**Background**

A small maker of scale model cars sells kits and spares to hobby shops from a catalogue. Its 1/24 scale plastic off-road bodies have nothing to drive them. It needs a ready-built, radio-controlled 4x4 crawler chassis with a floor pan and inner wheel arches. Owners will drive it over rocks and books, jam its wheels at full throttle and look closely at the metalwork. It is a premium product, so finish and repair matter more than the last saving in cost.

**Goals**

- Carry a 100 g body up a 30 degree slope.
- Reach 0.3 m/s on level ground, with fine control at a crawl.
- Keep pulling with one wheel in the air.
- Steer the front wheels at least 25 degrees each way.
- Let the wheels rise and fall at least 7 mm in total.
- Keep 10 mm of clear ground between the wheels at ride height.
- Run for 10 minutes on a charge. The pack is changed without tools.
- Survive a jammed wheel at full throttle.
- Stop when the radio signal is lost, and not run away downhill when the throttle is released. One switch cuts all power.

**Constraints**

- 300 a year.
- The bodies fix the wheelbase at 125 mm. Their arches take tyres up to 45 mm in diameter and 20 mm wide.
- At most 200 mm long, 105 mm wide over the tyres and 70 mm high.
- At most 250 g without the body.
- A flat cabin floor of at least 70 by 50 mm, to which a body can be fixed.
- Dry use indoors and outdoors, with dust and grit.
- The maker is a small precision machine shop with printers. It can't pay back a large mould, and one fitter builds every car by hand.

The designer's answer:

**What the rocks ask of it**

I allow 220 g for the car, so 0.32 kg with its body. On a 30 degree slope it needs 0.32 × 9.81 × 0.5 = 1.6 N. At a tyre radius of 20.5 mm that is 0.032 N m at the wheels. The hard case is a jam, when one axle takes all that the motor gives.

**Decisions**

1. **One motor for both axles.** A motor on each axle would save the shafts, but it needs a second bridge on the controller, and a gripping axle could not use the other's torque. One N20 gearmotor (6 V, 625 rpm) lies along the chassis. A 1:1 pair of 18-tooth spur gears drives a through shaft with an output at each end.

2. **The last reduction sits in the axles.** An 8-tooth pinion drives a 30-tooth crown gear, a ratio of 3.75.
   - Speed: 625 / 3.75 = 167 rpm, or 0.36 m/s on 41 mm tyres.
   - Torque: 0.027 N m steady gives 0.10 N m at the wheels, three times the climb. The 1 A limit gives 0.066 × 3.75 = 0.25 N m. I add a quarter for shock and design for 0.31 N m.
   - Twist: the climb puts 0.0087 N m into the propeller shafts. Against a roll stiffness of about 0.2 N m/rad the chassis leans 2.5 degrees. With 1:1 axles it would lean about 9.

3. **Solid axles without differentials.** An open differential would spin the lifted wheel and take the pull off its whole axle. Locked axles keep pulling, but scrub their tyres in turns. Four links locate each axle: two lower ones near the rails, and two upper ones that converge on the housing and hold it sideways.

4. **Shafts that bend and slide.** Each propeller shaft is a tube and a plunger with a universal joint at each end. A hardened 1 mm pin in a slot carries the torque and limits the slide. A jam puts 0.31 / 3.75 = 0.083 N m into it, which is 46 MPa in the 2.1 mm neck and, by estimate, 115 MPa in the slotted ball. Free-cutting steel, which yields near 400 MPa, should do. The front axle's inner shafts carry the full 0.31 N m through the same size of ball, 3.75 × 115 = 430 MPa, and are hardened 42CrMo4, which yields near 900 MPa.

5. **The pinion is the hardest-worked tooth.** The jam puts 83 / 1.37 = 61 N on a tooth 1.8 mm wide, roughly 300 MPa at its root. Both bevels are hardened 42CrMo4. The crown's hub runs between two bearings, which set the mesh without shims.

6. **The servo rides on the front axle.** On the chassis, a 5.3 mm bump would pull its 32 mm drag link by 5.3² / 64 = 0.44 mm and steer the wheels by 1.7 degrees. On the axle it moves with the knuckles. It gives 0.07 N m at a 10 mm horn, so 7 N on a 14.7 mm arm is 0.10 N m. Turning both loaded tyres on the spot needs about 1.6 N × 12 mm = 0.019 N m. There is no servo saver, so a hard knock reaches its gears. This stays open: the horn needs a sprung saver, which isn't drawn yet.

7. **A thin metal frame.** PETG is about 35 times softer than aluminium. A printed rail as thick and as stiff as the 6.8 mm high one would be 6.8 × 35^(1/3) = 22 mm high, and only 19 mm lies between the floor's skin and the belly. Rails of 6061 aluminium, 1.5 and 2 mm thick, overlap and are screwed together through the link hangers.

8. **Soft springs in small barrels.** Each shock has 8.7 mm of stroke: 5.3 up and 3.4 down at the front, 6.8 and 1.9 at the rear. The springs give 0.075 and 0.157 N/mm. Half of a 100 g body sinks the front by 0.49 / 0.15 = 3.3 mm and leaves about 2 mm of bump.

9. **The cabin and arches are printed.** The floor is 87 by 62 mm with cut corners, and dimples mark where to drill for a body. Four fenders close the arches. The front ones have a facet at 35 degrees, close to the tread's angle at full lock.

10. **Power stays reachable.** A skid plate closes the belly. Its shelf outside the right-hand rail takes a 7.4 V, 140 mAh pack, which slides in from the side under a strap. The pack's charging plug is always live: loose on its lead it would hang about 10 mm outside the right front tyre, where a rock could crush it and short the pack. So the strap also holds the plug, on top of the pack and 16 mm inboard of the tyres' outer faces, and a printed cap covers its contacts. The slide switch is in the red lead and is rated 6 A at 28 V DC; 1.3 A flows at the motor's limit. The controller shorts the motor at neutral as a brake, and stops it on loss of signal, at 6.4 V and after 2 s of stall.

**How each family is made at 300 cars**

- **Floor, fenders, skid plate, charging plug's cap:** PETG, filament printed. Each has a broad face for the bed, and metal inserts take the screws in floor and skid plate.
- **Rails:** laser-cut aluminium sheet; the end rails are then tapped.
- **Housings, knuckles, towers, hangers, case:** milled 6061, anodised. One knuckle serves both sides.
- **Shafts, wheels, shock barrels, caps and rods, bushes:** turned steel, brass or aluminium.
- **Bevel gears:** metal injection moulded, hardened and ground on their seats. A small tool for each makes 600 a year.
- **Ball cups (28 a car) and ball studs (27):** moulded PA6 and cold-headed steel. The counts repay small tools.
- **Tyres:** moulded natural rubber over die-cut foam.
- **Bought:** gearmotor, servo and horn, 16 flanged bearings, pins, screws, switch, receiver, battery and connectors.

**Leads**

The power and motor leads run on the skid plate, through a comb that keeps them below the front propeller shaft. The servo lead loops low along the inside of the left rail, with slack for the axle. Ahead of the skid plate it hangs just below the plate's underside, where a rock could snag it; it needs a guard or a higher run. Plugs of different sizes can't be swapped on the controller.

**Order of assembly**

1. Fit motor, gears and through shaft, close the transfer case and add the inner shaft halves.
2. Screw on the rails, hangers, deck and towers, then the controller.
3. Build each axle on the bench, with the servo on the front one. Offer it up, pin its propeller shaft, then snap on links and shocks.
4. Add cross tube, bumpers, fenders and floor pan, then the wheels.
5. Plug in the leads, screw on the skid plate and strap in the battery, with its capped charging plug on top.

**Service:** wheels, links and shocks come off singly. A new motor means taking out the transfer case and opening it on the bench.

**Check against the brief**

| Target | Verdict |
|---|---|
| 100 g body up 30 degrees | Three times the torque needed, before friction; friction and tyre grip to be tested |
| 0.3 m/s | 0.36 m/s unloaded; friction and control at a crawl to be tested |
| Pull with a wheel lifted | Met, both axles locked |
| Steer 25 degrees | Met, 29.5 and 30 |
| 7 mm of travel | Met, 8.7 mm at both axles |
| 10 mm of clear ground | 11.3 mm under the lower kingpin screws on round tyres; to be tested with the tyres squashed by the load |
| 10 minutes | 0.14 Ah / 0.5 A = 17 minutes; to be tested |
| Pack changed without tools | Met |
| Jammed wheel | Shafts and teeth sized for 0.31 N m; set screws and repeated jams to be tested; missed if the bridge sticks on, and the crown gears' set screws are likely to dent their shafts by the sums below |
| Stop on lost signal, one switch | Switch met for the whole car, but the pack's own charging plug stays live under its cap, to be tested over rocks; lost signal rests on firmware, to be tested |
| No running away | Braked, but may creep; to be tested |
| 125 mm wheelbase, tyre room | Met, tyres 41 by 17 mm |
| 200 × 105 × 70 mm | Met, 180 × 93 × 61 mm |
| 250 g | Estimated at 200 to 220 g; to be weighed |
| Floor 70 by 50 mm | Met, 77 by 50 mm inside the cut corners |
| Dust and grit | To be tested; bearing shields and covers are the only seals |

**Trade-offs I accept**

- The front has little bump travel left under the heaviest body.
- Single joints at the front wheels run unevenly at full lock.

**To change before release**

- With the bridge stuck on, 2.3 A flows, which a 2 A fuse may carry for a long time, and only the switch then keeps a stalled motor from getting hot enough to burn. The controller needs a second cut-off that works without the bridge, to be tested with the bridge held on and a wheel jammed. Its trip point and speed have to be worked out: it must pass the 1.3 A of an ordinary jam, yet still trip as the heating motor draws less than 2.3 A. The model still lacks this cut-off.
- One M1.6 set screw holds each front inner shaft in the crown gear. A jam at that wheel puts 310 N mm / 0.4 mm = 780 N on the edge of its 0.8 mm tip, over 1500 MPa even if spread over the whole tip, so the shaft's flat is likely to dent. The rear shaft shares the load between two screws, but that still puts about 770 MPa on free-cutting steel that yields near 400 MPa, so it is likely to dent too. Both hubs need a cross pin through each shaft, or a D-shaped bore and longer flats on the shafts; neither is in the model.
- The pack's outer face is bare and flush with the shelf's edge, so a rock could pierce a cell. The shelf needs a guard that opens without tools, still to be designed.
- The servo horn needs its sprung saver, and the servo lead its guard or higher run.

design.py (build123d, millimetres) builds the pieces and their assembly, and ends with product, the parts list, where each made piece names the folder of its shop programs. Its other words: bodies: what moves as one, the first standing still; joins: how the copies of a body hold; joints: a tree, each at 0 in the pose drawn; stops: copies that meet at the end of a range; loops: pins that close a linkage; couples: gears, screws, belts and cables; rolls: how it runs on the floor; springs: their two ends; cables: drawn only; order: each copy with the way it comes from, and how far; show: about six seconds of the product at work; along: threaded on before the wire is fixed; carries: the load of its use; yearly: how many are made in a year; spec: the ratings, loads, sizes and flows of such a product; drives: what moves each axis; tools: tool points with their payload. Part 1 of 3:

FILE: design.py
"""A 1/24 scale 4x4 crawler chassis with a printed floor pan.

Chassis frame: x to the rear, y to the right-hand side, z up, with the floor pan level.
Axle frame: origin at the axle's centre, x along the pinion toward the transfer case.
"""

from math import acos, atan2, copysign, cos, degrees, hypot, pi, radians, sin, tan

from build123d import *


# ---------------------------------------------------------------- stance
WHEELBASE = 125
AXLE_Z = {"front": 23, "rear": 17}
TYRE_R = 20.5

# ---------------------------------------------------------------- screws and bearings
M16, M16_CORE, M16_CLEAR, M16_PITCH = 1.6, 1.25, 1.8, 0.35
M2, M2_CLEAR, M2_PITCH = 2, 2.2, 0.4
TAP_DEPTH, CORE_BEYOND = 3.6, 0.8  # blind M1.6 holes
SHAFT, SHAFT_FLAT, FLAT_L = 3, 1, 2.8  # every shaft, and its flat from the axis as on the N20's D-shaft
BEARING_D, BEARING_W, FLANGE_D, FLANGE_W, INNER_RING_D = 6, 2, 7.2, 0.6, 3.9  # MF63
PINION_BEARING_D, PINION_FLANGE_D, PINION_FLANGE_W, PINION_RING_D = 7, 8.1, 0.5, 4.3  # F683
MF63, F683 = (BEARING_D, FLANGE_D, FLANGE_W, INNER_RING_D), (PINION_BEARING_D, PINION_FLANGE_D, PINION_FLANGE_W, PINION_RING_D)
SEAT_D, PINION_SEAT_D, LEAD_IN = 5.99, 6.99, 0.3  # the bearings' seats, N7, and the chamfer at their mouths
PIN_D, PIN_L = 1, 6  # the wheels' spring pins, ISO 8752
NEEDLE_L, NEEDLE_HOLE, SLIDE_PIN_L = 5.8, 1.05, 5  # pins that run are solid: DIN 5402 needles and ISO 8734 dowels

# ---------------------------------------------------------------- rails
RAIL_IN, END_RAIL_T, CENTRE_RAIL_T = 13.5, 2, 1.5
RAIL_OUT = RAIL_IN + END_RAIL_T
CENTRE_OUT = RAIL_OUT + CENTRE_RAIL_T
RAIL_MID, RAIL_LENGTH, RAIL_BOTTOM, RAIL_TOP, RAIL_SCREW_Z = -1.5, 87, 27.8, 34.6, 31.2
END_RAIL_BOTTOM = {"front": 37.2, "rear": 32.8}
END_RAIL_TOP = {"front": 42.3, "rear": 38}
RAIL_RISE_X = (-73, -75.5)  # behind the fender, the front rail's edge rises to the bumper's to clear the servo horn
HANGER_X = {"front": RAIL_MID - 30, "rear": RAIL_MID + 30}
HANGER_T, HANGER_TOP, HANGER_SCREW_X, HANGER_SCREW_Z, HANGER_TAB_W = 1.5, 33.2, 3.7, 30, 5.2
LOWER_PIVOT_Z, HANGER_BOSS_D = 25.3, 3.8
UPPER_PIVOT = {"front": (-37, 31.6), "rear": (35.5, 30)}
TOWER_SCREW, SPARE_TOWER_HOLE = {"front": (-63.1, 39.7), "rear": (60.9, 35.4)}, (-69.1, 39.7)
TOWER_EYES = {"front": [59.2], "rear": [53.3, 56]}
TOWER_T, TOWER_W, TOWER_HEAD_L, TOWER_HEAD_R, TOWER_EYE_Y, TOWER_LIP = 2, 5.4, 7.2, 1.8, 19.4, 1.2
TOWER_RELIEF_D, TOWER_RELIEF = 1.3, {end: (RAIL_OUT - 0.2, z + 0.1) for end, z in END_RAIL_BOTTOM.items()}  # clears the rail's edge
INNER_SCREW = {"front": (-52, 37.3), "rear": (49.5, 35.2)}  # fender, rail and cross tube or deck
OUTER_SCREW = {"front": (-84.2, 40.3), "rear": (81.4, 35.2)}  # fender, rail and bumper
CROSS_TUBE_D = 3.2
FRONT_BUMPER_X, FRONT_BUMPER_Z = (-85.8, -82.8), (38.4, 46)
DECK_X, DECK_BOTTOM, DECK_TOP, DECK_KNEE, DECK_RAMP = (43, 77.8), 33, 40.3, 53.3, 26
DECK_SLOT_X, DECK_SLOT, DECK_SLOT_DEPTH, DECK_HOLE_X = 48.2, (22, 4), 0.8, 57.5
DECK_SKIN, DECK_LIP, DECK_TAP_DEPTH = 1.3, (1.6, 0.7), 3.2
RAMP_SCREWS, RAMP_HOLE_L = [(k * 8, 0) for k in (-1, 1)], 5  # for a body's mount; 3 mm in from the recess's ends to miss the side holes
REAR_BUMPER_X, REAR_BUMPER_Z, REAR_ARM_TOP, REAR_BEVEL = (91.8, 93.8), (32.8, 42), 37.2, 1.5
BUMPER_HOLES = {"front": [(y, 43.8) for y in (-10, 10)], "rear": [(y, 40) for y in (-11, 11)]}  # for a body's own bumpers

# ---------------------------------------------------------------- floor pan and fenders
FLOOR_TOP, FLOOR_T, FLOOR_SKIN, FLOOR_HALF, FLOOR_THIN_X = 37.8, 3, 1.2, 31.2, 24.5
FLOOR_HOLE_D, FLOOR_HOLE_X, FLOOR_HOLE_Y = 4.8, 21, 27.1
FLOOR_SLOT, FLOOR_SLOT_Y = (13, 8.8), 24.8
PAN_SCREW_Y, INSERT_D, INSERT_L = 21, 3, 3
FENDER_T, FENDER_OUT, FENDER_ROOF_Y = 1.4, 31.5, 25.4
FENDER_BOTTOM = {"front": 37.7, "rear": 34.2}
FENDER_KNEE = {"front": 43.6, "rear": 40.4}
FENDER_TOP = {"front": 59.4, "rear": 55}
FACET_X = {"front": (-45.4, -48.6), "rear": (42.6, 48.6)}  # where the facet meets the inner wall: at the knee, at the roof
FACET_ANGLE = {"front": 35, "rear": -18}
FLAP_X = (87.4, 78.2)

# ---------------------------------------------------------------- ball joints and shocks
BALL_D, NECK_D, STUD_HEX, STUD_HEX_T, STUD_REACH, STUD_THREAD = 2.4, 1.2, 2.5, 0.8, 2.7, 2
CUP_D, CUP_PLAY, CUP_MOUTH_D, CUP_RIM, CUP_SHANK_D, CUP_L, CUP_THREAD = 4.1, 0.1, 2.2, 0.8, 3, 5.8, 3.2
CUP_TAP, CUP_CORE, ROD_THREAD = 3.75, 4.3, 4
SHOCK_D, SHOCK_L, SHOCK_BORE, SHOCK_GUIDE, SHOCK_STROKE = 5, 17.2, 3.5, 1, 8.7
CAP_D, CAP_T, CAP_THREAD, CAP_PITCH, CAP_PLUG = 4.4, 0.8, 4, 0.5, 2.4
M16_RELIEF, CAP_RELIEF = (1.15, 0.35), (3.3, 0.9)  # diameter and width behind a thread
PISTON_D, PISTON_T, GUIDE_D, CAP_TAP = 3.35, 1, 1.7, 3.2
SPRING_D, SPRING_FREE = 3, {"front": 13, "rear": 13.1}
SPRING_WIRE, SPRING_COILS = {"front": 0.2, "rear": 0.25}, {"front": 8.5, "rear": 10.5}

# ---------------------------------------------------------------- gearmotor and transfer case
SPUR_MODULE, SPUR_TEETH, SPUR_FACE, SPUR_HUB_D, SPUR_L, BOSS = 0.5, 18, 2.6, 6.4, 5.9, 0.25
SPUR_SCREW = (SPUR_L - SPUR_FACE) / 2
OUTPUT_Z, MOTOR_ANGLE = 25.5, 21
MOTOR_PHASE = 360 / SPUR_TEETH / 2 + (90 + MOTOR_ANGLE) % (360 / SPUR_TEETH)  # a gap of the motor's gear faces a tooth of the other
MOTOR_Y = SPUR_MODULE * SPUR_TEETH * cos(radians(MOTOR_ANGLE))
MOTOR_Z = OUTPUT_Z + SPUR_MODULE * SPUR_TEETH * sin(radians(MOTOR_ANGLE))
MOTOR_SCREW, MOTOR_PILOT_D, MOTOR_SINK_D = 4.5, 4, 3.3  # N20 face: 10 x 12, two M1.6 holes 9 apart, a boss of 3.9
PLATE_X, SPLIT_X, CASE_X, CASE_WALL, GEAR_ROOM_R = -3, 0, 10.2, 3, 5.35
CASE_SCREWS = [(-0.8, 33.4), (-8.6, 30.6), (6.3, 20.9)]
CASE_DOWELS, DOWEL_D = [(-4.8, 32), (10.3, 21.4)], 2
CASE_SIDE_SCREWS = [(PLATE_X + SPLIT_X) / 2, CASE_X - CASE_WALL / 2]

# ---------------------------------------------------------------- universal joints and propeller shafts
JOINT_BALL_D, JOINT_NECK_D, JOINT_NECK_L, JOINT_SLOT, JOINT_SLOT_DEPTH = 4.2, 2.1, 2.9, 1.2, 1.55
JOINT_BORE, JOINT_CUP_D, JOINT_RIM, JOINT_CUP_L, JOINT_GRIP, JOINT_SCREW = 4.3, 5.8, 1.4, 5.6, 3.2, 1.8
BARREL_D, BARREL_PLAY, BARREL_L, JOINT_FLOOR = 2.2, 0.05, 3.5, 1.7
SLEEVE_D, SLEEVE_BORE, SLEEVE_L = 6.5, 5.87, 2.4
PROP_TUBE_D, PROP_TUBE_L, PROP_BORE_L, PROP_SLOT, PROP_SLOT_W = 4.6, 22, 15, (8.6, 18), 1.15
PLUNGER_L, PLUNGER_PIN = 20.8, 19.2

# ---------------------------------------------------------------- axles
BEVEL_MODULE, PINION_TEETH, CROWN_TEETH, BEVEL_FACE, BEVEL_SHIFT = 0.4, 8, 30, 1.8, 0.45
BEVEL_ADDENDUM = 0.85  # stub teeth, as usual with so small a pinion
PINION_BACK, CROWN_RIM, CROWN_BACK, CROWN_HUB_D, CROWN_HALF, CROWN_SCREWS = 6.5, 2.7, 3.1, 6, 4.15, (-2.4, 0)
TUBE_D, TUBE_END = 7.6, {"front": 22.8, "rear": 32.65}
BOWL, BOWL_X, ROOM = (16.6, 14.6), (-4, 7.9), (9.6, 13)
ROOM_FLOOR, NOSE_X, NOSE_R = PINION_BACK + PINION_FLANGE_W, 12, 4.6
SADDLE_W, SADDLE_END = 6.05, 7.1  # the crown's bearings drop into these from the cover's side
TONGUE_W, TONGUE_Y, TONGUE_L = 5.9, (4.9, 6.5), 2  # the cover's bearing caps, which also locate it
COVER_SCREW, COVER_FLANGE, COVER_H, COVER_R, COVER_WALL, COVER_BEVEL = (6.4, 4.8), 1.2, 3.4, 6.4, 0.8, 0.6
EAR_Y, EAR_T, EAR_R = {"front": 15.5, "rear": 17}, 2, 2  # the front shocks stand further in, clear of the steered tyres
LOWER_EYE, SHOCK_EYE = {"front": (8, -3.4), "rear": (5.2, -3.4)}, {"front": (6.1, 1.3), "rear": (6.2, 0)}  # the links stay short of dead centre at full droop
EAR_REACH = {end: max(LOWER_EYE[end][0], SHOCK_EYE[end][0]) + EAR_R for end in EAR_Y}
UPPER_EYE, UPPER_TAP_DEPTH = {"front": (10.1, 5.7, 2.1), "rear": (10.1, 5.4, 4)}, 2.7  # low, to pass under the cross tube and the deck
KINGPIN_Y, YOKE_R, YOKE_ROOT, YOKE_IN, YOKE_T, BUSH_D, BUSH_BORE = 26, 2.6, 19, 5.8, 1.7, 2.6, 1.7
KNUCKLE_Y, KNUCKLE_D, LUG_R, LUG_Z, ARM_T = (3.75, 6.65), 8.6, 2.4, (3.75, 5.7), 2
TIE_ARM, DRAG_ARM, STUB_FLOOR = 10.3, 14.7, 2.2
STEERING_LOCK, LOCK_STOP = 30, (4.4, 6.2)  # degrees, and where inboard of the kingpin the arm's spur then lies on the tube

# ---------------------------------------------------------------- servo
PLATE_T, PLATE_HALF, PLATE_SPAN, PLATE_SCREW = 1.4, 11, (-13.1, 7), (4.7, 6.4)
SEAT_RIB, SEAT_PLAY, TAPE_T = 1.4, 0.1, 0.2  # the servo's seat on its plate
SERVO, SERVO_BACK, SERVO_AXIS_Y = (16, 20, 8.2), 2.9, -6.2
SERVO_LUG_X, SERVO_LUG_T, SERVO_LUG_HALF, SERVO_SEAMS = -9.4, 1, 10.5, (-8.3, 1.2)
SERVO_Z = BOWL[1] / 2 + PLATE_T + TAPE_T + SERVO[2] / 2
SPLINE_X, SPLINE_L = -15.5, 1.9
HORN_FACE, HORN_T, HORN_R, HORN_L, HORN_RECESS, HORN_STUD_THREAD = -19.4, 1.3, 10, 12.4, 1.3, 3
HORN_SWING = (-45, 49)  # the servo's end points, just short of the lock stops

# ---------------------------------------------------------------- wheels
HEX_Y, HEX_AF, HEX_L, HEX_PIN, HEX_BORE, HEX_SLOT, HEX_SLOT_DEPTH = 33.45, 6, 3.15, 0.75, 3.1, 1.3, 1.4
HUB_Y = HEX_Y + HEX_L
AXLE_SHOULDER, AXLE_END, WHEEL_NUT_H = 35.7, 41.5, 2.8
TYRE_Y, BEAD_HALF, RIM_D, RING_D, RING_T, DISH_D, LIP_D = 38, 6.8, 19.4, 21.8, 0.9, 17, 20.6
WEB_T, SOCKET_DEPTH, WHEEL_BORE = 1.3, 1.8, 17.6
WHEEL_HOLES, WHEEL_HOLE_D, WHEEL_HOLE_R, RING_HOLES, RING_HOLE_D, RING_HOLE_DEPTH = 6, 3.4, 5.9, 18, 0.7, 0.4
RING_HOLE_R = (DISH_D + RING_D) / 4
LUGS, TREAD_DEPTH, TYRE_WALL = 36, 1, 1.2
FOAM_D, FOAM_BORE, FOAM_W = 35.6, 18.8, 8  # stretched over the rim

# ---------------------------------------------------------------- skid plate and battery
SKID_X, SKID_Z, SKID_FLOOR, SKID_TOP, SKID_BEVEL = (-28.6, 21.7), 17.4, 19, RAIL_BOTTOM - 0.2, 1
SKID_LEFT, SKID_FLANK_X, SKID_SLOPE_T, SKID_WALL = -6.5, -19.5, 2.2, (16, 18.9)  # the flank and the nose rise at 45 degrees
SKID_NOSE, SKID_NOSE_Y = 5.4, (4.6, 11.2)  # guards the motor's terminals
SKID_NOTCH_X, SKID_NOTCH_HALF, SKID_NOTCH_R = -26, 2.8, 2  # the front propeller shaft dips into it at full droop
SKID_SCREWS, SKID_EAR_X, SKID_EAR_T, SKID_EAR_TOP, SKID_INSERT_D = [13.2, 19], CASE_X + 0.3, 3.6, 34.2, 2.6
COMB_X, COMB_Y, COMB_H, LEAD_D, THIN_LEAD_D = (-19.8, -6.4), (1.8, 4.2), 2.2, 1.1, 0.9
BATTERY, BATTERY_R, BATTERY_AT, BATTERY_PLAY, BATTERY_STOP = (36, 15, 10.5), 2, (3.3, 26.5, SKID_FLOOR), 0.3, 1
STRAP_X, STRAP_W, STRAP_T, STRAP_R = 3.6, 6, 0.8, 1.2
HOLDER_X, HOLDER_Y, HOLDER_TOP, HOLDER_PLAY, PIN_SLOT, LUG_SLOT = -29.2, (21.8, 30.7), 27, 0.1, 2, 3
# C&K 1000 series power slide switch 1101M2S3ZQE2: solder lugs (Z), and silver contacts (Q) for 6 A at 28 V DC
SWITCH, SWITCH_AT, SWITCH_PITCH, SWITCH_THROW, KNOB_W, KNOB_H = (12.7, 6.6, 6.4), (-24.6, 29.5), 4.7, 2.3, 3.9, 5.1
SWITCH_LUG_L, SWITCH_LUG_W, SWITCH_LUG_T, SWITCH_LUG_EYE = 4, 2, 0.8, 1.1
PACK_SOCKET_X = -17.6

# ---------------------------------------------------------------- electrics
BOARD, BOARD_AT, BOARD_SCREWS = (29, 15.6, 1), (-20, -5, 33.2), [(-22, -10.6), (-8, -10.6)]
RECEIVER, RECEIVER_AT = (8, 12, 2.6), (-30.2, -5)
AERIAL_D, AERIAL_AT, AERIAL_FORKS = 0.8, (-28, -8.1, 35.4), (24, 38)
SOCKET_Y, SOCKET_X = -6.9, {"battery": -9.3, "motor": -17.1, "servo": -24.1}
# JST EH, PH and ZH: pins, pitch, hole, the body's length, width and height, its offset from the pins, and the height when plugged
POWER_SOCKET, PACK_SOCKET = (2, 2.5, 1, (7.5, 3.8, 6), 0.3, 8), (3, 2.5, 1, (10, 3.8, 6), 0.3, 8)
MOTOR_SOCKET, SERVO_SOCKET = (2, 2, 0.75, (5.9, 4.5, 6), 0.55, 8), (3, 1.5, 0.73, (6, 3.5, 4.5), 0.45, 5.6)
SOCKETS = {"battery": POWER_SOCKET, "motor": MOTOR_SOCKET, "servo": SERVO_SOCKET}  # no plug fits another's socket
BRACKET_X, BRACKET_T, BRACKET_LEG, BRACKET_SCREWS = (-24.5, -5.5), 3, 2.5, [-19, -11]

CHARGE_PLUG, CHARGE_PLUG_X = (6.6, 3.4, 17), -2
CHARGE_CAP_L, CHARGE_CAP_T, CHARGE_CAP_FLOOR = 8, 0.8, 0.6  # its floor lies between the battery and the whole plug

ENDS, SIDES = ("front", "rear"), {"left": -1, "right": 1}
OUTWARD = {"front": -1, "rear": 1}
X, Y, Z = Vector(1, 0, 0), Vector(0, 1, 0), Vector(0, 0, 1)
UP = (Align.CENTER, Align.CENTER, Align.MIN)
CUT = Mode.SUBTRACT


# ================================================================ sketch planes and features
def across(x):
    """Sketch in y and z; extrudes toward +x."""
    return Plane.YZ.offset(x)


def side(y):
    """Sketch in x and z; extrudes toward -y."""
    return Plane.XZ.offset(-y)


def level(z):
    """Sketch in x and y; extrudes toward +z."""
    return Plane.XY.offset(z)


def outline(*corners):
    """A sketch through corners (u, v), or (u, v, radius) where one is rounded."""
    if sum(a[0] * b[1] - a[1] * b[0] for a, b in zip(corners, corners[1:] + corners[:1])) < 0:
        corners = corners[::-1]
    with BuildSketch() as sketch:
        Polygon(*[c[:2] for c in corners], align=None)
        for c in corners:
            if len(c) > 2:
                fillet(sketch.vertices().sort_by_distance((c[0], c[1], 0))[0], c[2])
    return sketch.sketch


def circles(d, *centres):
    with BuildSketch() as sketch:
        with Locations(*centres or [(0, 0)]):
            Circle(d / 2)
    return sketch.sketch


def block(u0, u1, v0, v1, r=None):
    return outline(*[(u, v, r) if r else (u, v) for u, v in ((u0, v0), (u1, v0), (u1, v1), (u0, v1))])


def turned(*corners, mode=Mode.ADD):
    """Revolves corners (radius, z) about Z."""
    revolve(Plane.XZ * outline(*corners), Axis.Z, mode=mode)


def holes(plane, centres, d, depth):
    extrude(plane * circles(d, *centres), amount=depth, mode=CUT)


def tapped(plane, centres, way, depth=TAP_DEPTH):
    """Blind M1.6 holes, along the plane's normal (1) or against it (-1)."""
    holes(plane, centres, M16, way * depth)
    holes(plane, centres, M16_CORE, way * (depth + CORE_BEYOND))


def bearing_seat(plane, centre, depth, d=SEAT_D):
    holes(plane, [centre], d, depth)
    extrude(plane * circles(d + 2 * LEAD_IN, centre), amount=copysign(LEAD_IN, depth), taper=45, mode=CUT)


def tapped_ends(half, centres, depth=TAP_DEPTH):
    for way in (-1, 1):
        tapped(side(way * half), centres, way, depth)


def relief(size, shoulder, way):
    """The groove in which a thread along Z ends, before its shoulder."""
    d, width = size
    turned((d / 2, shoulder), (d, shoulder), (d, shoulder + way * width), (d / 2, shoulder + way * width), mode=CUT)


def corners_of(u, v):
    return [(i * u, j * v) for i in (-1, 1) for j in (-1, 1)]


def flat(z0, z1):
    """A set screw's flat, on the +x side of a shaft along Z."""
    extrude(level(z0) * block(SHAFT_FLAT, SHAFT, -SHAFT, SHAFT), amount=z1 - z0, mode=CUT)


# ================================================================ frame
def hanger_screws(end):
    return [(HANGER_X[end] + k * HANGER_SCREW_X, HANGER_SCREW_Z) for k in (-1, 1)]


def centre_rail_holes():
    return [*hanger_screws("front"), *hanger_screws("rear"), *[(x, RAIL_SCREW_Z) for x in BRACKET_SCREWS + CASE_SIDE_SCREWS + SKID_SCREWS]]


def make_centre_rail():
    x0, x1 = RAIL_MID - RAIL_LENGTH / 2, RAIL_MID + RAIL_LENGTH / 2
    with BuildPart() as rail:
        extrude(outline((x0, RAIL_TOP, 1), (x0, 31.6, 1), (x0 + 8, RAIL_BOTTOM, 4), (x1 - 8, RAIL_BOTTOM, 4), (x1, 31.6, 1), (x1, RAIL_TOP, 1)), amount=CENTRE_RAIL_T)
        holes(level(0), centre_rail_holes(), M16_CLEAR, CENTRE_RAIL_T)
    return rail.part


def end_rail_holes(end):
    """The clear ones, and the tapped ones."""
    clear, threads = [INNER_SCREW[end], OUTER_SCREW[end]], [*hanger_screws(end), UPPER_PIVOT[end]]
    return (clear, threads + [TOWER_SCREW[end], SPARE_TOWER_HOLE]) if end == "front" else (clear + [TOWER_SCREW[end]], threads)


def make_end_rail(end):
    top, bottom = END_RAIL_TOP[end], END_RAIL_BOTTOM[end]
    corners = {
        "front": [(-86.2, top, 1), (-56.3, top, 3), (-43.2, RAIL_TOP, 3), (-25, RAIL_TOP, 1), (-25, RAIL_BOTTOM, 1), (-37.5, RAIL_BOTTOM, 4), (-58, bottom, 4),
                  (RAIL_RISE_X[0], bottom, 2), (RAIL_RISE_X[1], FRONT_BUMPER_Z[0], 2), (-86.2, FRONT_BUMPER_Z[0], 1)],
        "rear": [(85, top, 1), (48.5, top, 3), (42.5, RAIL_TOP, 3), (22, RAIL_TOP, 1), (22, RAIL_BOTTOM, 1), (41, RAIL_BOTTOM, 4), (49.5, bottom, 4), (85, bottom, 1)]}[end]
    clear, threads = end_rail_holes(end)
    with BuildPart() as rail:
        extrude(outline(*corners), amount=END_RAIL_T)
        holes(level(0), clear, M16_CLEAR, END_RAIL_T)
        holes(level(0), threads, M16, END_RAIL_T)
    return rail.part


def make_front_rail():
    return make_end_rail("front")


def make_rear_rail():
    return make_end_rail("rear")


def make_link_hanger():
    """Carries a lower link's ball below the rail, and the floor pan on its tab."""
    face, half = CENTRE_OUT + HANGER_T, HANGER_SCREW_X + 2
    with BuildPart() as hanger:
        extrude(side(face) * outline((-half, HANGER_TOP), (-half, RAIL_BOTTOM, 1.5), (-2.2, 26.6, 1.6), (-2.2, LOWER_PIVOT_Z - 2.2, 2), (2.2, LOWER_PIVOT_Z - 2.2, 2),
                                     (2.2, 26.6, 1.6), (half, RAIL_BOTTOM, 1.5), (half, HANGER_TOP)), amount=HANGER_T)
        extrude(level(HANGER_TOP) * block(-HANGER_TAB_W / 2, HANGER_TAB_W / 2, face, PAN_SCREW_Y + HANGER_TAB_W / 2), amount=-HANGER_T)
        holes(side(face), [(k * HANGER_SCREW_X, HANGER_SCREW_Z) for k in (-1, 1)], M16_CLEAR, HANGER_T)
        extrude(side(CENTRE_OUT) * circles(HANGER_BOSS_D, (0, LOWER_PIVOT_Z)), amount=-STUD_THREAD)  # takes the stud's whole thread
        holes(side(CENTRE_OUT), [(0, LOWER_PIVOT_Z)], M16, -STUD_THREAD)
        holes(level(HANGER_TOP), [(0, PAN_SCREW_Y)], M2_CLEAR, -HANGER_T)
    return hanger.part


def make_tower(end):
    """A blade that leans out to the shock's ball. Its lip hooks under the rail, so that one screw holds it."""
    eyes, bend, face = TOWER_EYES[end], END_RAIL_TOP[end] + 1.5, RAIL_OUT + TOWER_T
    hook = END_RAIL_BOTTOM[end] - 0.1
    with BuildPart() as tower:
        extrude(Plane.YZ * outline((RAIL_OUT - TOWER_LIP, hook), (RAIL_OUT - TOWER_LIP, hook - 1.4), (face, hook - 1.4), (face, bend), (TOWER_EYE_Y + 0.6, eyes[0]),
                                   (TOWER_EYE_Y - TOWER_HEAD_R + 0.1, eyes[0]), (RAIL_OUT, bend), (RAIL_OUT, hook)), amount=TOWER_W / 2, both=True)
        with BuildSketch(Plane.YZ):
            with Locations((TOWER_EYE_Y, (eyes[0] + eyes[-1]) / 2)):
                if len(eyes) > 1:
                    SlotCenterToCenter(eyes[-1] - eyes[0], 2 * TOWER_HEAD_R, rotation=90)
                else:
                    Circle(TOWER_HEAD_R)
        extrude(amount=TOWER_HEAD_L / 2, both=True)
        holes(across(-TOWER_HEAD_L / 2), [(TOWER_EYE_Y, z) for z in eyes], M16, TOWER_HEAD_L)
        holes(across(-TOWER_W / 2), [TOWER_RELIEF[end]], TOWER_RELIEF_D, TOWER_W)
        holes(side(face), [(0, TOWER_SCREW[end][1])], M16_CLEAR, TOWER_T)
    return tower.part


def make_front_tower():
    return make_tower("front")


def make_rear_tower():
    return make_tower("rear")


def make_cross_tube():
    with BuildPart() as tube:
        r = CROSS_TUBE_D / 2
        turned((0, -RAIL_IN), (r - 0.2, -RAIL_IN), (r, 0.2 - RAIL_IN), (r, RAIL_IN - 0.2), (r - 0.2, RAIL_IN), (0, RAIL_IN))
        for way in (-1, 1):
            tapped(level(way * RAIL_IN), [(0, 0)], -way)
    return tube.part


def make_front_bumper():
    (x0, x1), (z0, z1) = FRONT_BUMPER_X, FRONT_BUMPER_Z
    with BuildPart() as bumper:
        extrude(across(x0) * outline((-RAIL_IN, z0), (RAIL_IN, z0), (RAIL_IN, z1, 0.5), (-RAIL_IN, z1, 0.5)), amount=x1 - x0)
        holes(across(x0), BUMPER_HOLES["front"], M16, x1 - x0)
        tapped_ends(RAIL_IN, [OUTER_SCREW["front"]])
    return bumper.part


def ramp_plane():
    """The face of the deck's ramp, at the middle of its recess."""
    a = radians(DECK_RAMP)
    return Plane((DECK_SLOT_X, 0, DECK_TOP - (DECK_KNEE - DECK_SLOT_X) * tan(a)), x_dir=(0, 1, 0), z_dir=(-sin(a), 0, cos(a)))


def make_rear_deck():
    x0, x1 = DECK_X
    lip, lip_top = x1 - DECK_LIP[0], DECK_TOP + DECK_LIP[1]
    toe = DECK_TOP - (DECK_KNEE - x0) * tan(radians(DECK_RAMP))
    with BuildPart() as deck:
        extrude(side(0) * outline((x0, DECK_BOTTOM), (x0, toe), (DECK_KNEE, DECK_TOP), (lip, DECK_TOP), (lip, lip_top), (x1, lip_top), (x1, DECK_BOTTOM)), amount=RAIL_IN, both=True)
        extrude(level(DECK_BOTTOM) * block(DECK_KNEE - 0.5, lip, -8.2, 8.2, 3), amount=DECK_TOP - DECK_BOTTOM - DECK_SKIN, mode=CUT)
        with BuildSketch(ramp_plane()):
            SlotOverall(*DECK_SLOT)
        extrude(amount=-DECK_SLOT_DEPTH, mode=CUT)
        holes(ramp_plane().offset(-DECK_SLOT_DEPTH), RAMP_SCREWS, M16, -RAMP_HOLE_L)
        holes(level(DECK_TOP), [(DECK_HOLE_X, 0)], M2_CLEAR, -DECK_SKIN)
        tapped_ends(RAIL_IN, [INNER_SCREW["rear"], TOWER_SCREW["rear"]], DECK_TAP_DEPTH)
    return deck.part


def make_rear_bumper():
    """A cross member, two arms and an upright bar in one piece; it butts on the deck."""
    (x0, x1), (z0, z1), arm = REAR_BUMPER_X, REAR_BUMPER_Z, RAIL_IN - 2.1
    with BuildPart() as bumper:
        extrude(side(0) * outline((DECK_X[1], z0), (x1 - REAR_BEVEL, z0), (x1, z0 + REAR_BEVEL), (x1, z1), (x0, z1), (x0, REAR_ARM_TOP), (DECK_X[1], REAR_ARM_TOP)), amount=RAIL_IN, both=True)
        extrude(level(z0) * outline((81, -6.5, 2), (87.5, -arm, 2), (x0, -arm, 1.3), (x0, arm, 1.3), (87.5, arm, 2), (81, 6.5, 2)), amount=REAR_ARM_TOP - z0, mode=CUT)
        holes(across(x0), BUMPER_HOLES["rear"], M16, x1 - x0)
        tapped_ends(RAIL_IN, [OUTER_SCREW["rear"]])
    return bumper.part


# ================================================================ floor pan and fenders
def facet_x(end, y):
    """Where the fender's facet stands beside the floor."""
    return FACET_X[end][0] + (y - RAIL_OUT) * tan(radians(FACET_ANGLE[end]))


def make_floor_pan():
    edge = [(facet_x("front", y) + 0.4, y) for y in (RAIL_OUT, FLOOR_HALF)] + [(facet_x("rear", y) - 0.4, y) for y in (FLOOR_HALF, RAIL_OUT)]
    screws = [(x, k * PAN_SCREW_Y) for x in HANGER_X.values() for k in (-1, 1)]
    with BuildPart() as pan:
        extrude(level(FLOOR_TOP) * outline(*edge, *[(x, -y) for x, y in edge[::-1]]), amount=-FLOOR_T)
        for room in (block(-50, 50, -RAIL_OUT - 0.3, RAIL_OUT + 0.3), block(FLOOR_THIN_X, 50, -40, 40)):
            extrude(level(FLOOR_TOP - FLOOR_SKIN) * room, amount=-FLOOR_T, mode=CUT)
        extrude(level(HANGER_TOP) * circles(6.6, *screws), amount=FLOOR_TOP - FLOOR_SKIN - HANGER_TOP)
        holes(level(HANGER_TOP), screws, INSERT_D, INSERT_L + 0.6)
        for x in AERIAL_FORKS:  # the aerial is pressed into these
            for k in (-1, 1):
                extrude(level(FLOOR_TOP - FLOOR_SKIN) * block(x - 1.2, x + 1.2, k * AERIAL_D / 2, k * (AERIAL_D / 2 + 1.2)), amount=-2)
        with BuildSketch(level(FLOOR_TOP)):
            with Locations((RAIL_MID, 0)):
                with Locations(*corners_of(FLOOR_HOLE_X, FLOOR_HOLE_Y)):
                    Circle(FLOOR_HOLE_D / 2)
                with Locations((0, -FLOOR_SLOT_Y), (0, FLOOR_SLOT_Y)):
                    RectangleRounded(*FLOOR_SLOT, 2.8)
        extrude(amount=-FLOOR_T, mode=CUT)
        holes(level(FLOOR_TOP), screws + [(RAIL_MID + x, 0) for x in (-39.5, 0, 39.5)], 1.8, -0.2)  # dimples that mark where to drill for a body
    return pan.part


def wheel_well(end, wall):
    """The body of a right-hand fender, or with wall the room under it: upright to the knee, then leaning to the roof."""
    knee, top, (x0, x1), a = FENDER_KNEE[end], FENDER_TOP[end], FACET_X[end], radians(FACET_ANGLE[end])
    lean = atan2(FENDER_ROOF_Y - RAIL_OUT, top - knee)
    corner, edge = Vector(x0, RAIL_OUT, knee), Vector(sin(a), cos(a), 0) * OUTWARD[end]
    facets = [Plane(corner, z_dir=edge.cross(up)) for up in (Z, Vector(x1, FENDER_ROOF_Y, top) - corner)]
    if end == "rear":
        facets.append(Plane((FLAP_X[0], 0, knee), z_dir=(knee - top, 0, FLAP_X[1] - FLAP_X[0])))
    section = outline((RAIL_OUT + wall, 30), (RAIL_OUT + wall, knee - wall * tan(lean / 2)), (FENDER_ROOF_Y + wall * tan(pi / 4 - lean / 2), top - wall), (40, top - wall), (40, 30))
    with BuildPart() as well:
        extrude(across(0) * section, amount=100 * OUTWARD[end])
        for facet in facets:
            split(bisect_by=facet.offset(wall), keep=Keep.TOP)
    return well.part


def make_fender(end):
    """The right-hand one."""
    bottom, knee, top, x = FENDER_BOTTOM[end], FENDER_KNEE[end], FENDER_TOP[end], TOWER_SCREW[end][0]
    screws = [INNER_SCREW[end], OUTER_SCREW[end]]
    if end == "front":
        view = [(-30, 36), (-47, 36), (-49.5, 35.1), (-54.5, 35.1), (-54.5, bottom), (-86.4, bottom, 2), (-86.4, 42.2, 2), (-82, 45.6), (-77.3, 53.9), (-74, top), (-30, top)]
        plan = [(-34.6, 10), (-34.6, FENDER_OUT), (-44, FENDER_OUT), (-74, 27.4), (-90, 27.4), (-90, 10)]
        slot = [(x - 3.2, 30), (x + 9.4, 30), (x + 9.4, 40), (x + 10, knee), (x + 10, top - 4, 2), (x - 3.2, top - 4, 1)]
    else:
        view = [(35, 35.6), (45, 35.6), (47.3, 33), (52, 33), (53, bottom), (78.5, bottom), (79.5, 33, 1), (83.5, 33, 2), (85, 37.4), (85, knee), (90, knee), (90, top), (35, top)]
        plan = [(37.7, 10), (37.7, FENDER_OUT), (87, FENDER_OUT), (87, 10)]
        slot = [(x - 9.4, 30), (x + 3.2, 30), (x + 3.2, top - 3.8, 2), (x - 9.4, top - 3.8, 1)]
    with BuildPart() as fender:
        add(wheel_well(end, 0))
        add(wheel_well(end, FENDER_T), mode=CUT)
        if end == "front":  # a scoop for the body's wing, backed by a pad
            lean = (FENDER_ROOF_Y - RAIL_OUT) / (top - knee)
            y0, y1 = RAIL_OUT + lean * (50 - knee), RAIL_OUT + lean * (57.6 - knee)
            extrude(across(-67.6) * outline((y0 - 0.4, 48), (y1 + 3.3, 58.2), (y1 + 1.4, 58.2)), amount=-20)
            with BuildPart(mode=CUT):
                extrude(across(-68.7) * outline((y0, 50), (y1 + 1.6, 57.6), (y0, 57.6)), amount=-20)
                extrude(side(30) * outline((-68.7, 50), (-68.7, 57.6, 1.4), (-88, 57.6), (-88, 50)), amount=12, mode=Mode.INTERSECT)
        extrude(side(40) * outline(*view), amount=30, mode=Mode.INTERSECT)
        extrude(level(30) * outline(*plan), amount=35, mode=Mode.INTERSECT)
        extrude(side(FENDER_ROOF_Y) * outline(*slot), amount=12, mode=CUT)
        holes(side(RAIL_OUT), screws, M16_CLEAR + 0.1, -FENDER_T)
    return fender.part


def mirrored(piece):
    with BuildPart() as other:
        add(mirror(piece, Plane.XZ, mode=Mode.PRIVATE))
    return other.part


def make_front_right_fender():
    return make_fender("front")


def make_front_left_fender():
    return mirrored(make_fender("front"))


def make_rear_right_fender():
    return make_fender("rear")


def make_rear_left_fender():
    return mirrored(make_fender("rear"))


# ================================================================ ball joints, links and shocks
def make_ball_stud(shank=STUD_THREAD, relieved=True):
    """The ball's centre is the origin; the thread points down."""
    r, neck, tip = BALL_D / 2, NECK_D / 2, -STUD_REACH - shank
    with BuildPart() as stud:
        Sphere(r)
        turned((0, 0), (neck, 0), (neck, -STUD_REACH), (M16 / 2, -STUD_REACH), (M16 / 2, tip + 0.2), (M16 / 2 - 0.2, tip), (0, tip))
        if relieved:
            relief(M16_RELIEF, -STUD_REACH, -1)
        with BuildSketch(level(-STUD_REACH)):
            RegularPolygon(STUD_HEX / 2, 6, major_radius=False)
        extrude(amount=STUD_HEX_T)
    return stud.part


def make_horn_stud():
    """Long enough for a nut behind the horn."""
    return make_ball_stud(HORN_STUD_THREAD, relieved=False)


def make_ball_cup(tapped=True):
    """Snaps over a ball from above; the shank lies along +x."""
    with BuildPart() as cup:
        Sphere(CUP_D / 2)
        extrude(level(-CUP_RIM) * circles(CUP_D + 1), amount=-CUP_D, mode=CUT)
        revolve(outline((1.5, 0), (1.5, 1.15), (2.3, CUP_SHANK_D / 2), (CUP_L, CUP_SHANK_D / 2), (CUP_L, 0)), Axis.X)
        Sphere((BALL_D + CUP_PLAY) / 2, mode=CUT)
        turned((0, 0), (CUP_MOUTH_D / 2, 0), (CUP_MOUTH_D / 2, -0.65), (CUP_MOUTH_D / 2 + 0.2, -CUP_RIM - 0.2), (0, -CUP_RIM - 0.2), mode=CUT)
        if tapped:
            holes(across(CUP_L), [(0, 0)], M16, -CUP_TAP)
        holes(across(CUP_L), [(0, 0)], M16_CORE, -CUP_CORE)
    return cup.part


def make_rod(length):
    """Threaded M1.6 at both ends."""
    r, half = M16 / 2, length / 2
    with BuildPart() as rod:
        turned((0, -half), (r - 0.2, -half), (r, 0.2 - half), (r, half - 0.2), (r - 0.2, half), (0, half))
    return rod.part


def make_front_lower_link():
    return make_rod(ROD_L["Front lower link"])


def make_rear_lower_link():
    return make_rod(ROD_L["Rear lower link"])


def make_front_upper_link():
    return make_rod(ROD_L["Front upper link"])


def make_rear_upper_link():
    return make_rod(ROD_L["Rear upper link"])


def make_tie_rod():
    return make_rod(ROD_L["Tie rod"])


def make_drag_link():
    return make_rod(ROD_L["Drag link"])


def make_shock_barrel():
    """z runs down the shock from the barrel's mouth."""
    r, floor = SHOCK_D / 2, SHOCK_L - SHOCK_GUIDE
    with BuildPart() as barrel:
        turned((CAP_THREAD / 2, 0), (r - 0.1, 0), (r, 0.1), (r, SHOCK_L - 0.2), (r - 0.2, SHOCK_L), (GUIDE_D / 2, SHOCK_L), (GUIDE_D / 2, floor),
               (SHOCK_BORE / 2, floor), (SHOCK_BORE / 2, CAP_TAP), (CAP_THREAD / 2, CAP_TAP))
    return barrel.part


def make_shock_cap():
    """A grub screw in its middle carries the top cup."""
    r = M16 / 2
    with BuildPart() as cap:
        turned((r, -CAP_T), (CAP_D / 2 - 0.3, -CAP_T), (CAP_D / 2, 0.3 - CAP_T), (CAP_D / 2, 0), (CAP_THREAD / 2, 0), (CAP_THREAD / 2, CAP_PLUG - 0.3), (CAP_THREAD / 2 - 0.3, CAP_PLUG), (r, CAP_PLUG))
        relief(CAP_RELIEF, 0, 1)
    return cap.part


SHOCK_ROD_L = PISTON_T + SHOCK_GUIDE + SHOCK_STROKE + CUP_THREAD
SHOCK_CLOSED = 2 * CUP_L + CAP_T + SHOCK_L


def make_shock_rod():
    """Piston and rod in one; z runs down from the piston's crown."""
    r = M16 / 2
    with BuildPart() as rod:
        turned((0, 0), (PISTON_D / 2, 0), (PISTON_D / 2, PISTON_T), (r, PISTON_T), (r, SHOCK_ROD_L - 0.2), (r - 0.2, SHOCK_ROD_L), (0, SHOCK_ROD_L))
    return rod.part


def spring_length(end):
    return SHOCK_LENGTH[end] - CUP_L + CUP_THREAD - SHOCK_ROD_L - (CUP_L + CAP_T + CAP_PLUG)


def make_spring(end):
    with BuildPart() as spring:
        Cylinder(SPRING_D / 2, spring_length(end), align=UP)
        Cylinder(SPRING_D / 2 - SPRING_WIRE[end], spring_length(end), align=UP, mode=CUT)
    return spring.part


def make_front_spring():
    return make_spring("front")


def make_rear_spring():
    return make_spring("rear")


# ================================================================ gears
def flank(module, teeth, shift, backlash, addendum):
    """Three points (radius, angle from the middle of a gap) on an involute flank of 20 degrees, root first, and the root's radius."""
    pitch, alpha = module * teeth / 2, radians(20)
    base, root, tip = pitch * cos(alpha), pitch - module * (1.25 - shift), pitch + module * (addendum + 0.15 + shift)
    gap = (module * (pi / 2 - 2 * shift * tan(alpha)) + backlash) / (2 * pitch)
    radii = (max(base, root), pitch + shift * module, tip)
    return [(r, gap - (tan(alpha) - alpha) + tan(acos(base / r)) - acos(base / r)) for r in radii], root


def tooth_gap(module, teeth, shift=0, backlash=0.06, addendum=1):
    """The gap between two teeth, on the +x side of a wheel's centre."""
    points, root = flank(module, teeth, shift, backlash, addendum)
    upper = [(r * cos(a), r * sin(a)) for r, a in points]
    lower = [(u, -v) for u, v in upper]
    foot = (root * cos(points[0][1]), root * sin(points[0][1]))
    with BuildSketch() as gap:
        with BuildLine():
            ThreePointArc(*upper)
            ThreePointArc(*lower)
            Polyline(upper[2], *[(points[2][0] + 2 * module, k * upper[2][1]) for k in (1, -1)], lower[2])
            Polyline(upper[0], *([foot, (foot[0], -foot[1])] if points[0][0] > root else []), lower[0])
        make_face()
    return gap.sketch


def make_transfer_gear():
    tip, hub, end = SPUR_MODULE * (SPUR_TEETH / 2 + 1), SPUR_HUB_D / 2, SPUR_L - BOSS
    with BuildPart() as gear:
        turned((SHAFT / 2, 0), (INNER_RING_D / 2, 0), (INNER_RING_D / 2, BOSS), (hub, BOSS), (hub, end - SPUR_FACE), (tip, end - SPUR_FACE), (tip, end),
               (INNER_RING_D / 2, end), (INNER_RING_D / 2, SPUR_L), (SHAFT / 2, SPUR_L))
        gap = tooth_gap(SPUR_MODULE, SPUR_TEETH)
        with BuildSketch(level(end)):
            with PolarLocations(0, SPUR_TEETH):
                add(gap)
        extrude(amount=-SPUR_FACE, mode=CUT)
        holes(across(0), [(0, SPUR_SCREW)], M16, hub)
    return gear.part


CONE = BEVEL_MODULE * hypot(PINION_TEETH, CROWN_TEETH) / 2


def bevel_point(teeth, along, up):
    """(radius, z) at a share of the cone distance, with a height over the pitch cone that tapers to the apex at the origin."""
    delta = atan2(teeth, PINION_TEETH + CROWN_TEETH - teeth)
    return (along * (CONE * sin(delta) + up * cos(delta)), along * (CONE * cos(delta) - up * sin(delta)))


def bevel_gaps(teeth, shift, phase=0.0):
    """Tooth gaps of a straight bevel gear: the back cone's spur form, tapered toward the apex."""
    delta = atan2(teeth, PINION_TEETH + CROWN_TEETH - teeth)
    gap, sections = tooth_gap(BEVEL_MODULE, teeth / cos(delta), shift, 0.05, BEVEL_ADDENDUM), []
    for k in (0.55, 1.25):
        plane = Plane((0, 0, k * CONE / cos(delta)), x_dir=(cos(delta), 0, -sin(delta)), z_dir=(sin(delta), 0, cos(delta)))
        sections.append(plane * scale(gap, k, about=(0, 0, 0), mode=Mode.PRIVATE))
    one = loft(sections, ruled=True, mode=Mode.PRIVATE)
    return [one.rotate(Axis.Z, 360 * (k + phase) / teeth) for k in range(teeth)]


PINION_CUP = NOSE_X + PINION_FLANGE_W + 0.05
PINION_END = PINION_CUP + JOINT_GRIP


def make_pinion(stock=0.0):
    """Cone apex at the origin; stock is the least that the grinder takes off the drafted shaft."""
    tip, toe, r = BEVEL_MODULE * (BEVEL_ADDENDUM + BEVEL_SHIFT), 1 - BEVEL_FACE / CONE, SHAFT / 2 + stock
    heel, back = bevel_point(PINION_TEETH, 1, tip), PINION_BACK - BOSS
    with BuildPart() as pinion:
        turned((0, bevel_point(PINION_TEETH, toe, tip)[1]), bevel_point(PINION_TEETH, toe, tip), heel, (heel[0] + 0.02, back), (0, back))
        add(bevel_gaps(PINION_TEETH, BEVEL_SHIFT, 0.5), mode=CUT)
        turned((0, back), (INNER_RING_D / 2, back), (INNER_RING_D / 2, PINION_BACK), (r + 2 * stock, PINION_BACK), (r, PINION_END - 0.3), (SHAFT / 2 - 0.3, PINION_END), (0, PINION_END))
        flat(PINION_END - FLAT_L, PINION_END)
    return pinion.part


def make_crown_gear(machined=True, stock=0.0):
    """Cone apex at the origin. The hub's ends run between two bearings, which set the mesh; stock is what the grinder takes off them."""
    tip, toe, hub, boss, end = BEVEL_MODULE * (BEVEL_ADDENDUM - BEVEL_SHIFT), 1 - BEVEL_FACE / CONE, CROWN_HUB_D / 2, INNER_RING_D / 2, CROWN_HALF + stock
    heel, inner, floor = bevel_point(CROWN_TEETH, 1, tip), bevel_point(CROWN_TEETH, toe, tip), bevel_point(CROWN_TEETH, toe, -2.2 * BEVEL_MODULE)
    with BuildPart() as gear:
        turned((0, floor[1]), floor, inner, heel, (heel[0] + 0.02, CROWN_RIM), (heel[0] - 0.6, CROWN_BACK), (0, CROWN_BACK))
        add(bevel_gaps(CROWN_TEETH, -BEVEL_SHIFT), mode=CUT)
        turned((0, -end), (boss, -end), (boss, BOSS - CROWN_HALF), (hub - 0.06, BOSS - CROWN_HALF), (hub, floor[1]), (hub, CROWN_BACK), (hub - 0.4, CROWN_HALF - BOSS),
               (boss, CROWN_HALF - BOSS), (boss, end), (0, end))
        if machined:
            Cylinder(SHAFT / 2, 2 * end, mode=CUT)
            holes(across(0), [(0, z) for z in CROWN_SCREWS], M16, hub)
    return gear.part


# ================================================================ transfer case
def case_outline():
    return outline((-RAIL_OUT, RAIL_BOTTOM), (-6.6, RAIL_BOTTOM, 2), (-6.6, 22.8, 4), (-3, 19, 4), (11, 19, 3), (RAIL_OUT, 24, 3), (RAIL_OUT, 35.8, 1), (-3.5, 35.8, 2), (-5.5, RAIL_TOP, 2), (-RAIL_OUT, RAIL_TOP))


MOTOR_SCREWS = [(MOTOR_Y, MOTOR_Z + k * MOTOR_SCREW) for k in (-1, 1)]
MOTOR_SCREW_SEAT = PLATE_X + 1.3


def make_motor_plate():
    t = SPLIT_X - PLATE_X
    with BuildPart() as plate:
        extrude(across(PLATE_X) * case_outline(), amount=t)
        bearing_seat(across(SPLIT_X), (0, OUTPUT_Z), -t)
        holes(across(PLATE_X), [(MOTOR_Y, MOTOR_Z)], MOTOR_PILOT_D, t)
        holes(across(PLATE_X), MOTOR_SCREWS + CASE_SCREWS, M16_CLEAR, t)
        holes(across(MOTOR_SCREW_SEAT), MOTOR_SCREWS, MOTOR_SINK_D, t)
        holes(across(PLATE_X), CASE_DOWELS, DOWEL_D, t)
        tapped_ends(RAIL_OUT, [(CASE_SIDE_SCREWS[0], RAIL_SCREW_Z)])
    return plate.part

def make_transfer_case():
    with BuildPart() as case:
        extrude(across(SPLIT_X) * case_outline(), amount=CASE_X - SPLIT_X)
        holes(across(SPLIT_X), [(0, OUTPUT_Z), (MOTOR_Y, MOTOR_Z)], 2 * GEAR_ROOM_R, CASE_X - CASE_WALL - SPLIT_X)
        bearing_seat(across(CASE_X - CASE_WALL), (0, OUTPUT_Z), CASE_WALL)
        holes(across(SPLIT_X), CASE_DOWELS, DOWEL_D, CASE_X - SPLIT_X)
        tapped(across(SPLIT_X), CASE_SCREWS, 1)
        tapped_ends(RAIL_OUT, [(CASE_SIDE_SCREWS[1], RAIL_SCREW_Z)])
    return case.part


OUTPUT_CUP = {"front": PLATE_X - 0.2, "rear": CASE_X + 0.2}
GEAR_X = SPLIT_X + FLANGE_W + 0.05
TRANSFER_ENDS = (OUTPUT_CUP["front"] - JOINT_GRIP, OUTPUT_CUP["rear"] + JOINT_GRIP)
TRANSFER_FLATS = [(z, z + FLAT_L) for z in (TRANSFER_ENDS[0], GEAR_X + SPUR_SCREW - FLAT_L / 2, TRANSFER_ENDS[1] - FLAT_L)]


def make_transfer_shaft():
    """z is the chassis' x."""
    (z0, z1), r = TRANSFER_ENDS, SHAFT / 2
    with BuildPart() as shaft:
        turned((0, z0), (r - 0.3, z0), (r, z0 + 0.3), (r, z1 - 0.3), (r - 0.3, z1), (0, z1))
        for span in TRANSFER_FLATS:
            flat(*span)
    return shaft.part


# ================================================================ universal joints and propeller shafts
def joint_ball():
    """A ball on a neck toward +z, bored along x for the barrel and slotted for the pin to swing."""
    with BuildPart() as ball:
        Sphere(JOINT_BALL_D / 2)
        Cylinder(JOINT_NECK_D / 2, JOINT_NECK_L, align=UP)
        holes(across(-JOINT_BALL_D), [(0, 0)], BARREL_D, 2 * JOINT_BALL_D)
        extrude(level(JOINT_SLOT_DEPTH) * block(-JOINT_SLOT / 2, JOINT_SLOT / 2, -JOINT_BALL_D, JOINT_BALL_D), amount=-JOINT_BALL_D, mode=CUT)
    return ball.part


def make_joint_barrel(stock=0.0):
    r, half = (BARREL_D - BARREL_PLAY) / 2, BARREL_L / 2
    with BuildPart() as barrel:
        turned((0, -half), (r - 0.15, -half), (r + stock, 0.15 + stock - half), (r + stock, half - 0.15 - stock), (r - 0.15, half), (0, half))
        holes(side(BARREL_D), [(0, 0)], NEEDLE_HOLE, 2 * BARREL_D)
    return barrel.part


def make_pin_sleeve():
    """Slides over a joint's cup and shuts its needle in."""
    with BuildPart() as sleeve:
        Cylinder(SLEEVE_D / 2, SLEEVE_L)
        Cylinder(SLEEVE_BORE / 2, SLEEVE_L, mode=CUT)
    return sleeve.part


def make_joint_cup():
    """The joint's centre is the origin; the shaft comes in from +z and the pin lies along y."""
    r = JOINT_CUP_D / 2
    with BuildPart() as cup:
        turned((JOINT_BORE / 2, -JOINT_RIM), (r - 0.2, -JOINT_RIM), (r, 0.2 - JOINT_RIM), (r, JOINT_CUP_L - BOSS), (INNER_RING_D / 2, JOINT_CUP_L - BOSS), (INNER_RING_D / 2, JOINT_CUP_L),
               (SHAFT / 2, JOINT_CUP_L), (SHAFT / 2, JOINT_FLOOR), (JOINT_BORE / 2, JOINT_FLOOR))
        holes(side(r), [(0, 0)], NEEDLE_HOLE, 2 * r)
        holes(across(0), [(0, JOINT_CUP_L - JOINT_SCREW)], M16, r)
    return cup.part


def make_prop_tube():
    r = PROP_TUBE_D / 2
    with BuildPart() as tube:
        add(joint_ball())
        turned((0, JOINT_NECK_L), (1.6, JOINT_NECK_L), (r, JOINT_NECK_L + r - 1.6), (r, PROP_TUBE_L - 0.2), (r - 0.2, PROP_TUBE_L), (0, PROP_TUBE_L))
        holes(level(PROP_TUBE_L), [(0, 0)], SHAFT, -PROP_BORE_L)
        holes(level(PROP_TUBE_L), [(0, 0)], SHAFT - 0.2, -PROP_BORE_L - CORE_BEYOND)
        with BuildSketch(side(0)):
            with Locations((0, sum(PROP_SLOT) / 2)):
                SlotCenterToCenter(PROP_SLOT[1] - PROP_SLOT[0], PROP_SLOT_W, rotation=90)
        extrude(amount=r, both=True, mode=CUT)
    return tube.part


def make_prop_plunger():
    r = SHAFT / 2 - 0.025
    with BuildPart() as plunger:
        add(joint_ball())
        turned((0, JOINT_NECK_L), (r, JOINT_NECK_L), (r, PLUNGER_L - 0.3), (r - 0.3, PLUNGER_L), (0, PLUNGER_L))
        holes(side(SHAFT), [(0, PLUNGER_PIN)], NEEDLE_HOLE, 2 * SHAFT)
    return plunger.part


INNER_SEAT = KINGPIN_Y - (ROOM[0] / 2 - FLANGE_W + BEARING_W)
SHAFT_JOINT = sum(CROWN_SCREWS) / 2
CROWN_FLAT = (SHAFT_JOINT - FLAT_L, SHAFT_JOINT + FLAT_L)


def inner_shaft_end(hand):
    return KINGPIN_Y - hand * SHAFT_JOINT - 0.1


def make_inner_shaft(hand, stock=0.0):
    """From the steering joint's centre to where the two shafts meet in the crown gear's hub, between its set screws; stock is what the grinder takes off the seat."""
    r, body, end = SHAFT / 2 + stock, JOINT_BALL_D / 2, inner_shaft_end(hand)
    with BuildPart() as shaft:
        add(joint_ball())
        turned((0, JOINT_NECK_L), (1.6, JOINT_NECK_L), (body, JOINT_NECK_L + body - 1.6), (body, INNER_SEAT - BOSS), (INNER_RING_D / 2, INNER_SEAT - BOSS), (INNER_RING_D / 2, INNER_SEAT),
               (r, INNER_SEAT), (r, end - 0.2), (r - 0.2, end), (0, end))
        flat(end - FLAT_L, end)
    return shaft.part


def make_long_inner_shaft():
    return make_inner_shaft(1)


def make_short_inner_shaft():
    return make_inner_shaft(-1)


def wheel_end(origin):
    """Corners (radius, z) of a shaft's end, with a shoulder for the hexagon and the M2 thread for the wheel nut."""
    step, tip = AXLE_SHOULDER - origin, AXLE_END - origin
    return [(SHAFT / 2, step - 0.1), (SHAFT / 2 - 0.1, step), (M2 / 2, step), (M2 / 2, tip - 0.25), (M2 / 2 - 0.25, tip), (0, tip)]


def make_stub_axle():
    r, seat = JOINT_CUP_D / 2, KNUCKLE_Y[0] - FLANGE_W
    with BuildPart() as stub:
        turned((0, STUB_FLOOR), (JOINT_BORE / 2, STUB_FLOOR), (JOINT_BORE / 2, -JOINT_RIM), (r - 0.2, -JOINT_RIM), (r, 0.2 - JOINT_RIM), (r, seat - BOSS), (INNER_RING_D / 2, seat - BOSS),
               (INNER_RING_D / 2, seat), (SHAFT / 2, seat), *wheel_end(KINGPIN_Y))
        holes(side(r), [(0, 0)], NEEDLE_HOLE, 2 * r)
        holes(side(r), [(0, HEX_Y + HEX_PIN - KINGPIN_Y)], PIN_D, 2 * r)
    return stub.part


def make_rear_shaft():
    with BuildPart() as shaft:
        turned(*[(r, -z) for r, z in wheel_end(0)[::-1]], *wheel_end(0))
        flat(*CROWN_FLAT)
        holes(side(SHAFT), [(0, k * (HEX_Y + HEX_PIN)) for k in (-1, 1)], PIN_D, 2 * SHAFT)
    return shaft.part


# ================================================================ axles
def bowl_outline():
    return block(-BOWL[0] / 2, BOWL[0] / 2, -BOWL[1] / 2, BOWL[1] / 2, 3.3)
